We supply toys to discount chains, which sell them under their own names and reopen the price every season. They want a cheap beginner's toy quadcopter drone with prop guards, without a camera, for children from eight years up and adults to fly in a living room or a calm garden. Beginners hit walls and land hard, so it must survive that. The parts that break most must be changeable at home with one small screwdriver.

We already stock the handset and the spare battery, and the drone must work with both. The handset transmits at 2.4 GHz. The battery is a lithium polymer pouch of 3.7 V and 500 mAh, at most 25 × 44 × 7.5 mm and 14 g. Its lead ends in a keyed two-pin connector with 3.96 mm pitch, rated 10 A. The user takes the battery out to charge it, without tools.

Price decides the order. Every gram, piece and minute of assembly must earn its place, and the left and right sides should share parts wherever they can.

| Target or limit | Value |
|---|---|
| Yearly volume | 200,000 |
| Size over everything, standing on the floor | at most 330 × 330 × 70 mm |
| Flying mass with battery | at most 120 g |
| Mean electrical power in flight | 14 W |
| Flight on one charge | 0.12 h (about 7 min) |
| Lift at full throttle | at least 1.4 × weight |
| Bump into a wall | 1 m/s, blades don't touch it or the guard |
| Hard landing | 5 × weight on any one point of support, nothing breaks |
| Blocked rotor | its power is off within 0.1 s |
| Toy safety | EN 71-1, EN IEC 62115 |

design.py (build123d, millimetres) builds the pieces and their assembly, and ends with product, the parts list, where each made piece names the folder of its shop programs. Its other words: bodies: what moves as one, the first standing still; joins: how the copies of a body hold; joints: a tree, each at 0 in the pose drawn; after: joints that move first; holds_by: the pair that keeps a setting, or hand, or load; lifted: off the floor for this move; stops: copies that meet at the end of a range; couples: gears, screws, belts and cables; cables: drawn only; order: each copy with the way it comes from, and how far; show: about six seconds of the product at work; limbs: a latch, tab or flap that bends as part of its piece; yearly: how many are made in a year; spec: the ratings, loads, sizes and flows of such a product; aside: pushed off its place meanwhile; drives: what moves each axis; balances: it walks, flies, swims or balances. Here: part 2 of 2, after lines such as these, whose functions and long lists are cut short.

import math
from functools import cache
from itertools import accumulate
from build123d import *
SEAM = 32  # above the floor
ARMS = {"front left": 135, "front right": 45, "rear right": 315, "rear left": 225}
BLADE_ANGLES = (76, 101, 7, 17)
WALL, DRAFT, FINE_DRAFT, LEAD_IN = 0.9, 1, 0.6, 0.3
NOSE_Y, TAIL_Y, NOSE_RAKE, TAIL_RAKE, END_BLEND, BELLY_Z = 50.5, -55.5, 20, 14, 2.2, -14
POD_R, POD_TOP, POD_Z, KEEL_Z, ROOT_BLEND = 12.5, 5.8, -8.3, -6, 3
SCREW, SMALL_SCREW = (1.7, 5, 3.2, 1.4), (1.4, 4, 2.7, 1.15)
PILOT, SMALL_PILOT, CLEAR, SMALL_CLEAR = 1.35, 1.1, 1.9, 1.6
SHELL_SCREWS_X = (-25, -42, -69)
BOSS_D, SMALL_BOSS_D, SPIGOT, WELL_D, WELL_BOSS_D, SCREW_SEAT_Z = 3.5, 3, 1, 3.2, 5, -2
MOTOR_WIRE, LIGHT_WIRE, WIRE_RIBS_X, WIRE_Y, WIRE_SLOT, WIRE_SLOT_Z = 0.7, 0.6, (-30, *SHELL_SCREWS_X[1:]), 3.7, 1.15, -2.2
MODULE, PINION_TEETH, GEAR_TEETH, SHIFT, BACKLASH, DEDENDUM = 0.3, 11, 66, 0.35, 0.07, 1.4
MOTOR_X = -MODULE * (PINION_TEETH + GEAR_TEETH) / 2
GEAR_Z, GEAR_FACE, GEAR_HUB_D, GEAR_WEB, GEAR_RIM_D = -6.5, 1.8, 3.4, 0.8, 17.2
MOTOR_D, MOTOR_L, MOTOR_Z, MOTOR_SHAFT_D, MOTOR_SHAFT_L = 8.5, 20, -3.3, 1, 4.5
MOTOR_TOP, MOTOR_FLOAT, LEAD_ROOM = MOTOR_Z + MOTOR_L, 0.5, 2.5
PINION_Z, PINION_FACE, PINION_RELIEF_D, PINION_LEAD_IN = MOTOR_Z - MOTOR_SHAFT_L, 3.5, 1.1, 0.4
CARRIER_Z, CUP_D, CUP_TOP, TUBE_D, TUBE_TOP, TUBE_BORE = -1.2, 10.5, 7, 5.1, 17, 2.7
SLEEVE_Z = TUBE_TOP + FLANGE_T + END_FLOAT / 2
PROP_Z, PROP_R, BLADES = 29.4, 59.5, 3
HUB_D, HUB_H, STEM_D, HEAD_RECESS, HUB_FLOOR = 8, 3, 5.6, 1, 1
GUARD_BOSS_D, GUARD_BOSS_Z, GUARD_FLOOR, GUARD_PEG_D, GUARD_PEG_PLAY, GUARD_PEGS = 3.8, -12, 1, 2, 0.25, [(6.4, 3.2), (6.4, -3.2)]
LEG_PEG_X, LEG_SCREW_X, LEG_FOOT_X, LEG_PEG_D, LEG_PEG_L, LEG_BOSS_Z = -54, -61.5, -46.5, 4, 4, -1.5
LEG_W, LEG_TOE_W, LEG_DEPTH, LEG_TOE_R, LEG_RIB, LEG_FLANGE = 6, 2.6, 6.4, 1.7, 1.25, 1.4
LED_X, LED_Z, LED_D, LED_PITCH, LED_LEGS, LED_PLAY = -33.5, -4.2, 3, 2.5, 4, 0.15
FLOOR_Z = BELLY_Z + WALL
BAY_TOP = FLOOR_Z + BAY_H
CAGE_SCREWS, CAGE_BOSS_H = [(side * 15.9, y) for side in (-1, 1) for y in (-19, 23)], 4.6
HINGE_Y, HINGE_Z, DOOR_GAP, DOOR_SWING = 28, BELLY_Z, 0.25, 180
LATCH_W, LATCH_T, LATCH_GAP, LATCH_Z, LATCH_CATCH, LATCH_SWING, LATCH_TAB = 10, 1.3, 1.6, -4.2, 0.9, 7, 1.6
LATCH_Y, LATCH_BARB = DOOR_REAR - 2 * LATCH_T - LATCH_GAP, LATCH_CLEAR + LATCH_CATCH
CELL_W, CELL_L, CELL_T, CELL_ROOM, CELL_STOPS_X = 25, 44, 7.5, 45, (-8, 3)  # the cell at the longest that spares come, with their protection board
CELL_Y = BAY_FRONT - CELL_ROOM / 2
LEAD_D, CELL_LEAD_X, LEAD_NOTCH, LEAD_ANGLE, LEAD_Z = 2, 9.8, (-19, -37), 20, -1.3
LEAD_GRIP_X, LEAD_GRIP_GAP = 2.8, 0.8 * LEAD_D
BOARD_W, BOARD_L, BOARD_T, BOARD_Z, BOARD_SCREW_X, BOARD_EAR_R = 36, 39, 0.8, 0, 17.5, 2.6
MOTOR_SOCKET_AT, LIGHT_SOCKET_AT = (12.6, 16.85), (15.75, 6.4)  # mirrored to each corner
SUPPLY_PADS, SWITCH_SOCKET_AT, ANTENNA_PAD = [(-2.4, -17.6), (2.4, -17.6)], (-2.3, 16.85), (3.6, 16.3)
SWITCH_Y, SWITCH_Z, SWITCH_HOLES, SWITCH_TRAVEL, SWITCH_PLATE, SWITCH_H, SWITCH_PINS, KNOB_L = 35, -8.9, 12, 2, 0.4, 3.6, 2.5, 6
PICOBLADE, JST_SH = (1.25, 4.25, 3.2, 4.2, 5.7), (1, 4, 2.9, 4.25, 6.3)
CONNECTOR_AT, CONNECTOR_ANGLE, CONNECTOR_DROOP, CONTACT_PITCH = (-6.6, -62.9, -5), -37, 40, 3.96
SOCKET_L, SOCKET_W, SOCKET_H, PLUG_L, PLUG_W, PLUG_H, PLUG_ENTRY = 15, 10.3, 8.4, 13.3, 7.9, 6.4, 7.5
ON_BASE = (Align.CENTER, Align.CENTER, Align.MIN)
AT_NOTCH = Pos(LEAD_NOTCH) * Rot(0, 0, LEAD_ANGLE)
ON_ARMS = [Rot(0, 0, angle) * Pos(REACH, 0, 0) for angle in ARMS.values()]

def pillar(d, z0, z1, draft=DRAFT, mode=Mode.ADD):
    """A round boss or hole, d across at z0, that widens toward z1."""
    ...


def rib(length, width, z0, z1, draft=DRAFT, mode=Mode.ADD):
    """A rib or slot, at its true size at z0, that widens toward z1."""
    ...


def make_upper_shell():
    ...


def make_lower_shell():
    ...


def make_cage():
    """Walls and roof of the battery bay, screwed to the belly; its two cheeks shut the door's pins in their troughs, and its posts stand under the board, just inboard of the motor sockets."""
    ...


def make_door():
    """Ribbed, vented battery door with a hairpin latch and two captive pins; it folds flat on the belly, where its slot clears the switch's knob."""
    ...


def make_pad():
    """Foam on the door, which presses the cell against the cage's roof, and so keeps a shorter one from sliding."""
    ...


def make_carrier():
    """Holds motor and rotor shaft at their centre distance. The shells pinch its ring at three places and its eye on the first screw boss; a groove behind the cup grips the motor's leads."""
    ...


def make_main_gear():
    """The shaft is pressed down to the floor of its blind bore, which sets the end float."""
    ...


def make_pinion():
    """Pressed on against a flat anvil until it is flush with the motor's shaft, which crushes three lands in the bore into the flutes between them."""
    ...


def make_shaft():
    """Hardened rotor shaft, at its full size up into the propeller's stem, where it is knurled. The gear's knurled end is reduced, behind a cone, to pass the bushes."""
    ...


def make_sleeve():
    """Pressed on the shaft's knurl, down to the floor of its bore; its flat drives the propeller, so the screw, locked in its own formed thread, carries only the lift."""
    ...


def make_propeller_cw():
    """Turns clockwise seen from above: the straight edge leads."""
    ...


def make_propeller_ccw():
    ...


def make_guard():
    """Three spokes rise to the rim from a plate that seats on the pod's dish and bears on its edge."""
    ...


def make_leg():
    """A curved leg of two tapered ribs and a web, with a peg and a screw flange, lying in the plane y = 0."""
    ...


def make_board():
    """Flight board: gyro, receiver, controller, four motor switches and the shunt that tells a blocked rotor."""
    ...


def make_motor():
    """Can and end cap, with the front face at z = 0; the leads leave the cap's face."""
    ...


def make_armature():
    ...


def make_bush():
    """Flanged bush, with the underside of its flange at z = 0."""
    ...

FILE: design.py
def make_screw(d, length, head, height):
    with BuildPart() as screw:
        pillar(head, 0, height, 0)
        fillet(screw.edges().group_by(Axis.Z)[-1], 0.4 * height)
        pillar(d, 0.8 * d - length, 0, 0)
        with Locations((0, 0, -length)):
            Cone(0.1 * d, d / 2, 0.8 * d, align=ON_BASE)
        with PolarLocations(0, 2, angular_range=180):
            rib(0.3 * head, 0.1 * head, 0.4 * height, height + 0.1, 8, Mode.SUBTRACT)
            rib(0.56 * head, 0.12 * head, 0.7 * height, height + 0.1, 0, Mode.SUBTRACT)
    return screw.part


def make_led():
    with BuildPart() as led:
        pillar(LED_D, 1, 5.2, 0)
        fillet(led.edges().group_by(Axis.Z)[-1], LED_D / 2 - 0.1)
        pillar(LED_D + 0.8, 0, 1, 0)
        with GridLocations(0, LED_PITCH, 1, 2):
            rib(0.5, 0.5, 0, -LED_LEGS, 0)
    return led.part


def make_cell():
    with BuildPart() as cell:
        Box(CELL_W, CELL_L, CELL_T)
        fillet(cell.edges(), 1.5)
    return cell.part


def make_switch():
    """Slide switch, with the face of its flange at z = 0 and its pins up."""
    with BuildPart() as switch:
        with BuildSketch():
            RectangleRounded(SWITCH_HOLES + 3.2, 3.8, 0.8)
            with GridLocations(SWITCH_HOLES, 0, 2, 1):
                Circle(SMALL_CLEAR / 2, mode=Mode.SUBTRACT)
        extrude(amount=SWITCH_PLATE)
        rib(8.6, 3.8, 0, SWITCH_H, 0)
        with GridLocations(SWITCH_PINS, 0, 3, 1):
            rib(0.6, 0.3, SWITCH_H, SWITCH_H + 2.5, 0)
        rib(SWITCH_TRAVEL + 1.6, 1.7, 0, 0.6, 0, Mode.SUBTRACT)
        rib(SWITCH_TRAVEL + 4.2, 2.6, 0.6, 2.2, 0, Mode.SUBTRACT)
    return switch.part


def make_slider():
    with BuildPart() as slider:
        rib(1.6, 1.6, -KNOB_L, 0.7, 0)
        rib(4, 2.5, 0.65, 2.15, 0)
    return slider.part


def make_socket():
    """The cell's half of the connector, with a keyway; its mouth is at x = 0, and its leads enter the far end; contacts and catch left out."""
    with BuildPart() as socket:
        with Locations((SOCKET_L / 2, 0)):
            Box(SOCKET_L, SOCKET_W, SOCKET_H)
        fillet(socket.edges(), 0.6)
        with Locations((0, 0, 0)):
            Box(2 * PLUG_ENTRY, PLUG_W, PLUG_H, mode=Mode.SUBTRACT)
        with Locations((0, 0, PLUG_H / 2)):
            Box(2 * PLUG_ENTRY, 1.3, 1, mode=Mode.SUBTRACT)
        with Locations((SOCKET_L, 0)), GridLocations(0, CONTACT_PITCH, 1, 2):
            Box(4, 3, 3.4, mode=Mode.SUBTRACT)
    return socket.part


def make_plug():
    """The board's half of the connector, with its key and a cavity for each crimp."""
    with BuildPart() as plug:
        with Locations((PLUG_ENTRY - PLUG_L / 2, 0)):
            Box(PLUG_L, PLUG_W, PLUG_H)
        fillet(plug.edges(), 0.4)
        with Locations((PLUG_ENTRY / 2 - 1, 0, PLUG_H / 2)):
            Box(PLUG_ENTRY, 1.1, 0.8)
        with Locations((PLUG_ENTRY - PLUG_L, 0)), GridLocations(0, CONTACT_PITCH, 1, 2):
            Box(4, 3, 3.4, mode=Mode.SUBTRACT)
    return plug.part


def make_board_socket(pitch, width, depth, height, plugged):
    """An upright two-pin socket with a keyway, standing on z = 0; pins left out."""
    with BuildPart() as socket:
        rib(width, depth, 0, height, 0)
        rib(width - 1.2, depth - 1, 1.2, height, 0, Mode.SUBTRACT)
        rib(width - 1.2, depth - 1, height - LEAD_IN, height, 30, Mode.SUBTRACT)
        with Locations((0, -depth / 2)):
            rib(pitch, 1.2, 2, height, 0, Mode.SUBTRACT)
    return socket.part


def make_board_plug(pitch, width, depth, height, plugged):
    """The crimped plug for that socket, with its key and a collar to grip."""
    with BuildPart() as plug:
        rib(width - 1.2, depth - 1, 1.2, plugged, 0)
        rib(width, depth - 1, plugged - 0.8, plugged, 0)
        with Locations((0, 0.5 - depth / 2)):
            rib(pitch - 0.1, 0.8, 2.2, plugged, 0)
    return plug.part


AT_SEAM = Pos(0, 0, SEAM)
PODS = [AT_SEAM * place for place in ON_ARMS]
ROTORS = [Pos(pod.position) * Rot(0, 0, angle) for pod, angle in zip(PODS, BLADE_ANGLES)]
MOTORS = [pod * Pos(MOTOR_X, 0, MOTOR_Z) for pod in PODS]
CONNECTOR = AT_SEAM * Pos(CONNECTOR_AT) * Rot(0, 0, CONNECTOR_ANGLE) * Rot(0, CONNECTOR_DROOP, 0)
FLIP = Rot(180, 0, 0)
UP, DOWN, INBOARD = (0, 0, 1), (0, 0, -1), (-1, 0, 0)
BOARD_TOP, HINGE = BOARD_Z + BOARD_T, [0, HINGE_Y, SEAM + HINGE_Z]
ON_BOARD = AT_SEAM * Pos(0, 0, BOARD_TOP)
CORNERS = [(math.copysign(1, pod.position.X), math.copysign(1, pod.position.Y)) for pod in PODS]
MOTOR_SOCKETS = [ON_BOARD * Pos(sx * MOTOR_SOCKET_AT[0], sy * MOTOR_SOCKET_AT[1]) * Rot(0, 0, 90 + 90 * sx) for sx, sy in CORNERS]
LIGHT_SOCKETS = [ON_BOARD * Pos(sx * LIGHT_SOCKET_AT[0], sy * LIGHT_SOCKET_AT[1]) * Rot(0, 0, -90 * sx) for sx, sy in CORNERS]
SWITCH_SOCKET = ON_BOARD * Pos(SWITCH_SOCKET_AT)


def way(place, *stops):
    """Points of a lead, each with its heading, given in the frame of that place."""
    return [["frame", list((place * Pos(at)).position), list(((place * Pos(heading)).position - place.position).normalized())] for at, heading in stops]


def lead(d, colour, *ways):
    return {"d": d, "finish": f"{colour} plastic", "through": [stop for part in ways for stop in part]}


def into_plug(socket, series, pin, start):
    """The arch by which a lead comes from that point down into pin 1 or 2 of a plug."""
    pitch, *_, plugged = series
    top = (socket * Pos((pin - 1.5) * pitch, 0, plugged)).position
    heading = Vector(top.X - start[0], top.Y - start[1], 0).normalized()
    return way(Pos(), (top - heading * 2.4 + Vector(0, 0, 2.4), heading), (top, DOWN))


def arm_leads(k, colours):
    """The motor's pair runs down the carrier's groove and along one side of the arm, the light's along the other; both lie in the ribs' slots."""
    pod, hand, leads = PODS[k], math.prod(CORNERS[k]), []
    groove_x, low = MOTOR_X - CUP_D / 2 - MOTOR_WIRE / 2, WIRE_SLOT_Z + MOTOR_WIRE
    for pin, colour in enumerate(colours, 1):
        side = hand * (2 * pin - 3)
        y = hand * WIRE_Y + side * WIRE_SLOT / 4
        run = way(pod, ((MOTOR_X - 1.4, side * 1.2, MOTOR_TOP), UP), ((MOTOR_X - 3.5, side * 0.8, MOTOR_TOP + 3 * MOTOR_WIRE), INBOARD),
                  *[((groove_x, side * MOTOR_WIRE / 2, z), DOWN) for z in (MOTOR_TOP, CUP_TOP - 2.5)], ((groove_x - 3.2, hand * 0.7 + side * MOTOR_WIRE / 2, 1.6), (-1, hand * 0.5, -0.25)),
                  ((SHELL_SCREWS_X[0] - 1, y, 0.7), (-1, 0, -0.25)), *[((x, y, low), INBOARD) for x in WIRE_RIBS_X])
        leads.append(lead(MOTOR_WIRE, colour, run, into_plug(MOTOR_SOCKETS[k], PICOBLADE, pin, run[-1][1])))
    for pin, colour in enumerate(("green", "red"), 1):
        side = hand * (2 * pin - 3)
        y = -hand * WIRE_Y + side * WIRE_SLOT / 4
        run = way(pod, ((LED_X, side * LED_PITCH / 2, LED_Z + 1 + LED_LEGS), UP), ((LED_X - 2.6, side * 0.9 - hand * 1.4, 3.2), (-1, -hand * 0.5, 0)),
                  ((WIRE_RIBS_X[1], y, low + 0.6), (-1, 0, -0.4)), ((LEG_PEG_X, y, low), INBOARD), ((WIRE_RIBS_X[2], y, low), INBOARD), ((-80, y, 1.8), (-1, -hand * 0.1, 0.5)))
        leads.append(lead(LIGHT_WIRE, colour, run, into_plug(LIGHT_SOCKETS[k], JST_SH, pin, run[-1][1])))
    return leads


def supply_leads():
    """The board's lead loops out on the left, and the cell's on the right, which curls under the connector into its far end."""
    leads = []
    for side, colour, (x, y), crest, bulge in ((1, "red", SUPPLY_PADS[0], (-5.4, -23.8, 7.2), (-26.8, -44.5)), (-1, "black", SUPPLY_PADS[1], (-1, -24, 7.6), (-23.2, -45.5))):
        beside, pole = Pos(0, side * LEAD_D / 2), -side * CONTACT_PITCH / 2
        leads.append(lead(LEAD_D, colour, way(AT_SEAM, ((x, y, BOARD_TOP), UP), (crest, (-0.5, -1, -0.1))), way(AT_SEAM * AT_NOTCH * beside, ((LEAD_GRIP_X, 0, LEAD_Z), INBOARD), ((0, 0, LEAD_Z), INBOARD)),
                          way(AT_SEAM, ((*bulge, 0), (0.05, -1, 0.2))), way(CONNECTOR, ((PLUG_ENTRY - PLUG_L + 2, pole, 0), (1, 0, 0)))))
        x, z = CELL_LEAD_X + side * 1.1, side - 22
        leads.append(lead(LEAD_D, colour, way(AT_SEAM, ((x, CELL_Y - CELL_L / 2, -8), (0, -1, 0)), ((x, -27.5, -13.4), (0, -1, -1)), ((x, -35, -16.4), (0, -1, -0.1)), ((12 + side, -48, z + 3), (0.35, -1, -0.3)),
                                              ((15.3 + side / 2, -56.6, z - 1), (0, -1, -0.45)), ((8.5, -64, z - 4.6), (-1, -0.5, -0.15))),
                          way(CONNECTOR, ((SOCKET_L + 4, pole, -5.4), (-0.3, -0.3, 1)), ((SOCKET_L - 2, pole, 0), INBOARD))))
    return leads


def nose_leads():
    """The switch's two leads, on the middle and the left pin, which the slider bridges when it is pushed to the left; and the antenna."""
    runs = [way(AT_SEAM, ((x, SWITCH_Y, SWITCH_Z + SWITCH_H + 2.5), UP), ((x - 0.4, SWITCH_Y - 7, 7), (0, -1, 0.6))) for x in (-SWITCH_PINS, 0)]
    leads = [lead(LIGHT_WIRE, "red", run, into_plug(SWITCH_SOCKET, JST_SH, pin, run[-1][1])) for pin, run in enumerate(runs, 1)]
    x, y = ANTENNA_PAD
    return leads + [lead(LIGHT_WIRE, "grey", way(AT_SEAM, ((x, y, BOARD_TOP), UP), ((x, y + 4, 4.5), (0, 1, 0)), ((x, y + 28, 4), (0, 1, 0))))]


def copies(name, count):
    return [f"{name}-{k + 1}" for k in range(count)]


def put(names, side, travel):
    return {"put": names, "from": side, "travel": travel}


# A motor's hand is seen from its shaft, which points down: through the gear stage, a clockwise motor turns its rotor clockwise seen from above.
MOTOR_COPIES = ["CW-1", "CCW-1", "CW-2", "CCW-2"]
PROPELLERS = ["Propeller CW-1", "Propeller CCW-1", "Propeller CW-2", "Propeller CCW-2"]
SOCKETS, PLUGS = (copies(f"Motor {half}", 4) + copies(f"Small {half}", 5) for half in ("socket", "plug"))
DRIVES = [(k + 1, arm, MOTOR_COPIES[k]) for k, arm in enumerate(ARMS)]


def drive_steps(k, motor):
    """The gear is laid in mesh, free to turn, and stays on the anvil while the shaft is pressed down into it."""
    return [{"group": f"motor {k}", "steps": [{"put": [f"Motor {motor}", f"Armature {motor}"]}, put([f"Pinion-{k}"], DOWN, 8)]},
            {"group": f"spindle {k}", "steps": [{"put": [f"Rotor shaft-{k}"]}, put([f"Propeller sleeve-{k}"], UP, 10)]},
            {"group": f"drive {k}", "steps": [{"put": [f"Motor carrier-{k}"]}, put([f"Bush-{2 * k - 1}"], DOWN, 8), put([f"Bush-{2 * k}"], UP, 8),
                                              put([f"@motor {k}"], UP, 30), put([f"Main gear-{k}"], DOWN, 12), put([f"@spindle {k}"], UP, 30)]}]


def turns(*degrees):
    """A move of the four rotors, each in its own sense."""
    return {f"rotor {arm}": sense * angle for arm, sense, angle in zip(ARMS, (-1, 1, -1, 1), degrees)}


if __name__ == "__main__":
    carrier, main_gear, pinion, shaft, sleeve, bush = make_carrier(), make_main_gear(), make_pinion(), make_shaft(), make_sleeve(), make_bush()
    motor, armature, propeller_cw, propeller_ccw = make_motor(), make_armature(), make_propeller_cw(), make_propeller_ccw()
    guard, leg, led, screw, small_screw = make_guard(), make_leg(), make_led(), make_screw(*SCREW), make_screw(*SMALL_SCREW)
    motor_socket, motor_plug, small_socket, small_plug = (make(*series) for series in (PICOBLADE, JST_SH) for make in (make_board_socket, make_board_plug))
    assembly = Compound(children=[
        AT_SEAM * make_lower_shell(),  # Lower shell-1
        AT_SEAM * make_upper_shell(),  # Upper shell-1
        AT_SEAM * make_cage(),  # Battery cage-1
        AT_SEAM * make_door(),  # Battery door-1
        AT_SEAM * Pos(0, CELL_Y, FLOOR_Z) * make_pad(),  # Foam pad-1
        AT_SEAM * Pos(0, CELL_Y, BAY_TOP - CELL_T / 2) * make_cell(),  # Battery-1
        AT_SEAM * Pos(0, 0, BOARD_Z) * make_board(),  # Flight board-1
        AT_SEAM * Pos(0, SWITCH_Y, SWITCH_Z) * make_switch(),  # Power switch-1
        AT_SEAM * Pos(SWITCH_TRAVEL / 2, SWITCH_Y, SWITCH_Z) * make_slider(),  # Switch slider-1
        CONNECTOR * make_socket(),  # Battery socket-1
        CONNECTOR * make_plug(),  # Battery plug-1
        *[place * motor_socket for place in MOTOR_SOCKETS],  # Motor socket
        *[place * motor_plug for place in MOTOR_SOCKETS],  # Motor plug
        *[place * small_socket for place in (*LIGHT_SOCKETS, SWITCH_SOCKET)],  # Small socket
        *[place * small_plug for place in (*LIGHT_SOCKETS, SWITCH_SOCKET)],  # Small plug
        *[pod * carrier for pod in PODS],  # Motor carrier
        *[place * motor for place in MOTORS[0::2]],  # Motor CW
        *[place * motor for place in MOTORS[1::2]],  # Motor CCW
        *[place * armature for place in MOTORS[0::2]],  # Armature CW
        *[place * armature for place in MOTORS[1::2]],  # Armature CCW
        *[pod * Pos(MOTOR_X, 0, PINION_Z) * Rot(0, 0, 180) * pinion for pod in PODS],  # Pinion
        *[pod * Pos(0, 0, GEAR_Z) * main_gear for pod in PODS],  # Main gear
        *[pod * shaft for pod in PODS],  # Rotor shaft
        *[pod * end * bush for pod in PODS for end in (Pos(0, 0, CARRIER_Z) * FLIP, Pos(0, 0, TUBE_TOP))],  # Bush
        *[rotor * Pos(0, 0, SLEEVE_Z) * sleeve for rotor in ROTORS],  # Propeller sleeve
        *[rotor * Pos(0, 0, PROP_Z) * propeller_cw for rotor in ROTORS[0::2]],  # Propeller CW
        *[rotor * Pos(0, 0, PROP_Z) * propeller_ccw for rotor in ROTORS[1::2]],  # Propeller CCW
        *[rotor * Pos(0, 0, PROP_Z - HEAD_RECESS) * small_screw for rotor in ROTORS],  # Propeller screw
        *[pod * guard for pod in PODS],  # Guard
        *[pod * leg for pod in PODS],  # Leg
        *[pod * Pos(LED_X, 0, LED_Z + 1) * FLIP * led for pod in PODS],  # LED
        *[pod * Pos(x, 0, SCREW_SEAT_Z) * FLIP * small_screw for pod in PODS for x in SHELL_SCREWS_X],  # Shell screw
        *[pod * Pos(0, 0, GUARD_BOSS_Z - GUARD_FLOOR) * FLIP * screw for pod in PODS],  # Guard screw
        *[pod * Pos(LEG_SCREW_X, 0, KEEL_Z - LEG_FLANGE) * FLIP * screw for pod in PODS],  # Leg screw
        *[AT_SEAM * Pos(x, y, BELLY_Z) * FLIP * small_screw for x, y in CAGE_SCREWS],  # Cage screw
        *[AT_SEAM * Pos(side * BOARD_SCREW_X, 0, BOARD_TOP) * small_screw for side in (-1, 1)],  # Board screw
        *[AT_SEAM * Pos(side * SWITCH_HOLES / 2, SWITCH_Y, SWITCH_Z + SWITCH_PLATE) * small_screw for side in (-1, 1)],  # Switch screw
    ])

WHITE, NATURAL = "#ececf0 plastic", "#f1efe6 plastic"
MOTOR_CW, MOTOR_CCW = (f"coreless brushed motor 8520, 3.7 V 1.5 A, 53000 rpm with no load, 0.42 ohm, {hand}" for hand in ("clockwise", "anticlockwise"))
SWITCH, BATTERY_CONNECTOR = "miniature slide switch with flange, 0.5 A, holes 12 apart, knob 6 long", "two-pin keyed battery connector VH, 3.96 mm pitch, 10 A, for 22 to 16 AWG"
MOTOR_CONNECTOR, SMALL_CONNECTOR = "two-pin keyed connector PicoBlade 53047 and 51021, 1.25 mm pitch, 2 A on 28 AWG", "two-pin keyed connector JST SH BM02B and SHR-02V, 1.0 mm pitch, 1 A"
product = {
    "name": "HX-750 toy quadcopter",
    "yearly": 200000,
    "pieces": {
        "Lower shell": {"folder": "lower_shell", "material": "ABS", "finish": WHITE},
        "Upper shell": {"folder": "upper_shell", "material": "ABS", "finish": WHITE},
        "Battery cage": {"folder": "battery_cage", "material": "PP", "finish": WHITE},
        "Battery door": {"folder": "battery_door", "material": "ABS", "finish": WHITE},
        "Foam pad": {"folder": "foam_pad", "material": "foam", "finish": "black foam"},
        "Flight board": {"folder": "flight_board", "material": "FR4", "finish": "green plastic"},
        "Motor carrier": {"folder": "motor_carrier", "material": "ABS", "finish": WHITE},
        "Pinion": {"folder": "pinion", "material": "PA6", "finish": NATURAL},
        "Main gear": {"folder": "main_gear", "material": "acetal (POM)", "finish": NATURAL},
        "Rotor shaft": {"folder": "rotor_shaft", "material": "steel C45", "finish": "steel"},
        "Propeller sleeve": {"folder": "propeller_sleeve", "material": "acetal (POM)", "finish": NATURAL},
        "Propeller CW": {"folder": "propeller_cw", "material": "PP", "finish": WHITE},
        "Propeller CCW": {"folder": "propeller_ccw", "material": "PP", "finish": WHITE},
        "Guard": {"folder": "guard", "material": "PP", "finish": WHITE},
        "Leg": {"folder": "leg", "material": "PP", "finish": WHITE},
        "Motor CW": {"bought": MOTOR_CW, "material": "steel", "finish": "nickel steel", "grams": 4.2},
        "Armature CW": {"bought": MOTOR_CW, "material": "steel", "finish": "steel", "grams": 0.7},
        "Motor CCW": {"bought": MOTOR_CCW, "material": "steel", "finish": "nickel steel", "grams": 4.2},
        "Armature CCW": {"bought": MOTOR_CCW, "material": "steel", "finish": "steel", "grams": 0.7},
        "Bush": {"bought": "oiled sintered bronze flanged bush 1.5 x 3 x 2.5", "material": "sintered bronze", "finish": "bronze", "grams": 0.1},
        "Battery": {"bought": "lithium polymer pouch cell 752540, 3.7 V 500 mAh 25C, with protection board and thermistor", "finish": "aluminium", "grams": 14},
        "Battery socket": {"bought": BATTERY_CONNECTOR, "material": "PA6", "finish": WHITE, "grams": 0.8},
        "Battery plug": {"bought": BATTERY_CONNECTOR, "material": "PA6", "finish": WHITE, "grams": 0.6},
        "Motor socket": {"bought": MOTOR_CONNECTOR, "material": "PA6", "finish": NATURAL, "grams": 0.05},
        "Motor plug": {"bought": MOTOR_CONNECTOR, "material": "PA6", "finish": NATURAL, "grams": 0.04},
        "Small socket": {"bought": SMALL_CONNECTOR, "material": "PA6", "finish": NATURAL, "grams": 0.05},
        "Small plug": {"bought": SMALL_CONNECTOR, "material": "PA6", "finish": NATURAL, "grams": 0.03},
        "Power switch": {"bought": SWITCH, "material": "steel", "finish": "nickel steel", "grams": 0.4},
        "Switch slider": {"bought": SWITCH, "material": "acetal (POM)", "finish": "black plastic", "grams": 0.05},
        "LED": {"bought": "LED 3", "finish": "clear", "grams": 0.1},
        **{f"{name} screw": {"bought": f"TAPPING {SCREW[0]}x{SCREW[1]}"} for name in ("Guard", "Leg")},
        **{f"{name} screw": {"bought": f"TAPPING {SMALL_SCREW[0]}x{SMALL_SCREW[1]}"} for name in ("Shell", "Propeller", "Cage", "Board", "Switch")},
    },
    "bodies": {
        "frame": ["Lower shell-1", "Upper shell-1"],
        **{f"rotor {arm}": [f"Rotor shaft-{k}", f"Main gear-{k}", f"Propeller sleeve-{k}", PROPELLERS[k - 1], f"Propeller screw-{k}"] for k, arm, _ in DRIVES},
        **{f"armature {arm}": [f"Armature {motor}", f"Pinion-{k}"] for k, arm, motor in DRIVES},
        "door": ["Battery door-1", "Foam pad-1"],
        "slider": ["Switch slider-1"],
    },
    # The pad is self-adhesive; motors sit between crush ribs, pinions on crush lands, gears and sleeves on knurls
    "joins": [["Foam pad-1", "Battery door-1", "glue"]] + [[socket, "Flight board-1", "solder"] for socket in SOCKETS] + [[a, b, "press"] for k, _, motor in DRIVES for a, b in (
        (f"Bush-{2 * k - 1}", f"Motor carrier-{k}"), (f"Bush-{2 * k}", f"Motor carrier-{k}"), (f"Motor {motor}", f"Motor carrier-{k}"), (f"Pinion-{k}", f"Armature {motor}"),
        (f"Main gear-{k}", f"Rotor shaft-{k}"), (f"Propeller sleeve-{k}", f"Rotor shaft-{k}"))],
    "joints": [
        *[{"name": f"rotor {arm}", "type": "hinge", "on": "frame", "moves": f"rotor {arm}", "at": list(pod.position), "axis": UP} for arm, pod in zip(ARMS, PODS)],
        *[{"name": f"motor {arm}", "type": "hinge", "on": "frame", "moves": f"armature {arm}", "at": list(place.position), "axis": UP} for arm, place in zip(ARMS, MOTORS)],
        {"name": "door", "type": "hinge", "on": "frame", "moves": "door", "at": HINGE, "axis": [1, 0, 0], "range": [0, DOOR_SWING],
         "after": {"latch": LATCH_SWING}, "holds_by": ["latch", "Lower shell-1"], "lifted": True},
        {"name": "switch", "type": "slide", "on": "frame", "moves": "slider", "at": [0, SWITCH_Y, SEAM + SWITCH_Z], "axis": [-1, 0, 0], "range": [0, SWITCH_TRAVEL],
         "holds_by": ["Switch slider-1", "Power switch-1"]},
    ],
    "limbs": [{"name": "latch", "of": "Battery door-1", "box": [[-LATCH_W, LATCH_Y - LATCH_BARB - 1, BELLY_Z - 3], [LATCH_W, LATCH_Y + LATCH_T + LATCH_GAP / 2, LATCH_Z + 3]],
               "at": [0, LATCH_Y + LATCH_T + LATCH_GAP / 2, SEAM + LATCH_Z + LATCH_GAP / 2 + LATCH_T / 2], "axis": [1, 0, 0], "range": [0, LATCH_SWING]}],
    "stops": [{"joint": "door", "at": 0, "between": ["Battery door-1", "Battery cage-1"]}, {"joint": "door", "at": DOOR_SWING, "between": ["Battery door-1", "Lower shell-1"]},
              *[{"joint": "switch", "at": end, "between": ["Switch slider-1", "Power switch-1"]} for end in (0, SWITCH_TRAVEL)]],
    "couples": [{"follows": f"motor {arm}", "drive": f"rotor {arm}", "ratio": -GEAR_TEETH / PINION_TEETH, "between": [f"Pinion-{k}", f"Main gear-{k}"]} for k, arm, _ in DRIVES],
    # Motor 0.65 mN m/A and 0.18 A idle, mesh 90%, supply 0.08 ohm. At the rotor: hover takes 2.8 mN m at 5000 rpm and 1 A; 3.9 mN m (1.3 A, 0.7 W in the winding) can be held;
    # full throttle on 3.7 V settles at 4.5 mN m, 6350 rpm and 1.5 A, and lifts 1.6 times the weight.
    "drives": [{"joint": f"rotor {arm}", "by": [f"Motor {motor}", f"Armature {motor}"], "rated": 0.0039, "peak": 0.0045, "speed": 38000, "brake": False} for _, arm, motor in DRIVES],

    "balances": True,
    # Cell rail, 3.7 V, 3.5 A in hover, 6 A at full throttle, cut off at 9 A: cell, its protection board, 10 A connector, 20 AWG leads, J1. The shells grip the board's lead. The plug isolates everything.
    # Motors, 1.5 A each at full throttle: cell rail, 2 A plugs J3 to J6, 28 AWG pairs through the arms, switched by Q1 to Q4, with flyback diodes D1 to D4. They all return through the shunt R14.
    # A blocked motor would take 7 A. U1 ramps the starts, reads the shunt in each motor's staggered pulse, and stops all four within 20 ms if one takes over 3 A or all over 9 A, until the throttle is shut.
    # Switched rail, 3.7 V, 50 mA: cell rail through the slide switch, on plug J7. Off, it stops the controller, and the gate resistors hold the motors off.
    # Lights, 3 mA each: one output of the controller, a resistor and a plug each, 30 AWG pairs through the arms to D5 to D8. Their plugs don't fit the motors' sockets.
    # Logic rail, 3.0 V, 30 mA: regulator U4 feeds controller U1, gyro and accelerometer U2, and receiver U3 with its open-ended wire antenna. No brakes, encoders or stop button.
    "cables": [*supply_leads(), *nose_leads(), *(wire for k, colours in enumerate([("red", "blue"), ("white", "black")] * 2) for wire in arm_leads(k, colours))],
    # The board comes with its sockets, supply lead and antenna, and motors, lights and switch with their plugs: nothing is soldered in the shell.
    "order": [
        *(step for k, _, motor in DRIVES for step in drive_steps(k, motor)),
        {"group": "door", "steps": [{"put": ["Battery door-1"]}, put(["Foam pad-1"], UP, 10)]},
        {"group": "board", "steps": [{"put": ["Flight board-1"]}, put(SOCKETS, UP, 10)]},
        {"put": ["Lower shell-1"]}, put(["@door"], UP, 25), put(["Battery cage-1"], UP, 25), put(copies("Cage screw", 4), DOWN, 10),
        put(["@board"], UP, 15), put(copies("Board screw", 2), UP, 15),
        put(["Power switch-1", "Switch slider-1"], UP, 25), put(copies("Switch screw", 2), UP, 20), put(copies("LED", 4), UP, 15),
        *(put([f"@drive {k}"], UP, 20) for k, _, _ in DRIVES), put(PLUGS, UP, 10),
        put(["Upper shell-1"], UP, 35), put(copies("Shell screw", 12), DOWN, 20),
        put(copies("Guard", 4), DOWN, 10), put(copies("Guard screw", 4), DOWN, 10),
        put(copies("Leg", 4), DOWN, 10), put(copies("Leg screw", 4), DOWN, 10),
        put(PROPELLERS, UP, 15), put(copies("Propeller screw", 4), UP, 10),
        {**put(["Battery-1"], DOWN, 15), "aside": {copy: [0, 0, -20] for copy in ("Battery door-1", "Foam pad-1")}},
        put(["Battery socket-1", "Battery plug-1"], [0, -1, 0], 20),
    ],
    "show": [{"move": {"switch": SWITCH_TRAVEL}, "seconds": 0.5}, {"light": True, "seconds": 0.3},
             {"move": turns(360, 360, 360, 360), "seconds": 1, "steady": True}, {"move": turns(1440, 1440, 1440, 1440), "seconds": 1.5, "steady": True},
             {"move": turns(2880, 2160, 2880, 2160), "seconds": 1.4, "steady": True}, {"move": turns(3600, 2880, 4320, 3600), "seconds": 1.4, "steady": True}],
    "spec": {"size": [299, 299, None], "grams": 90, "volts": 3.7, "watts": 14, "run_hours": 0.12},
}
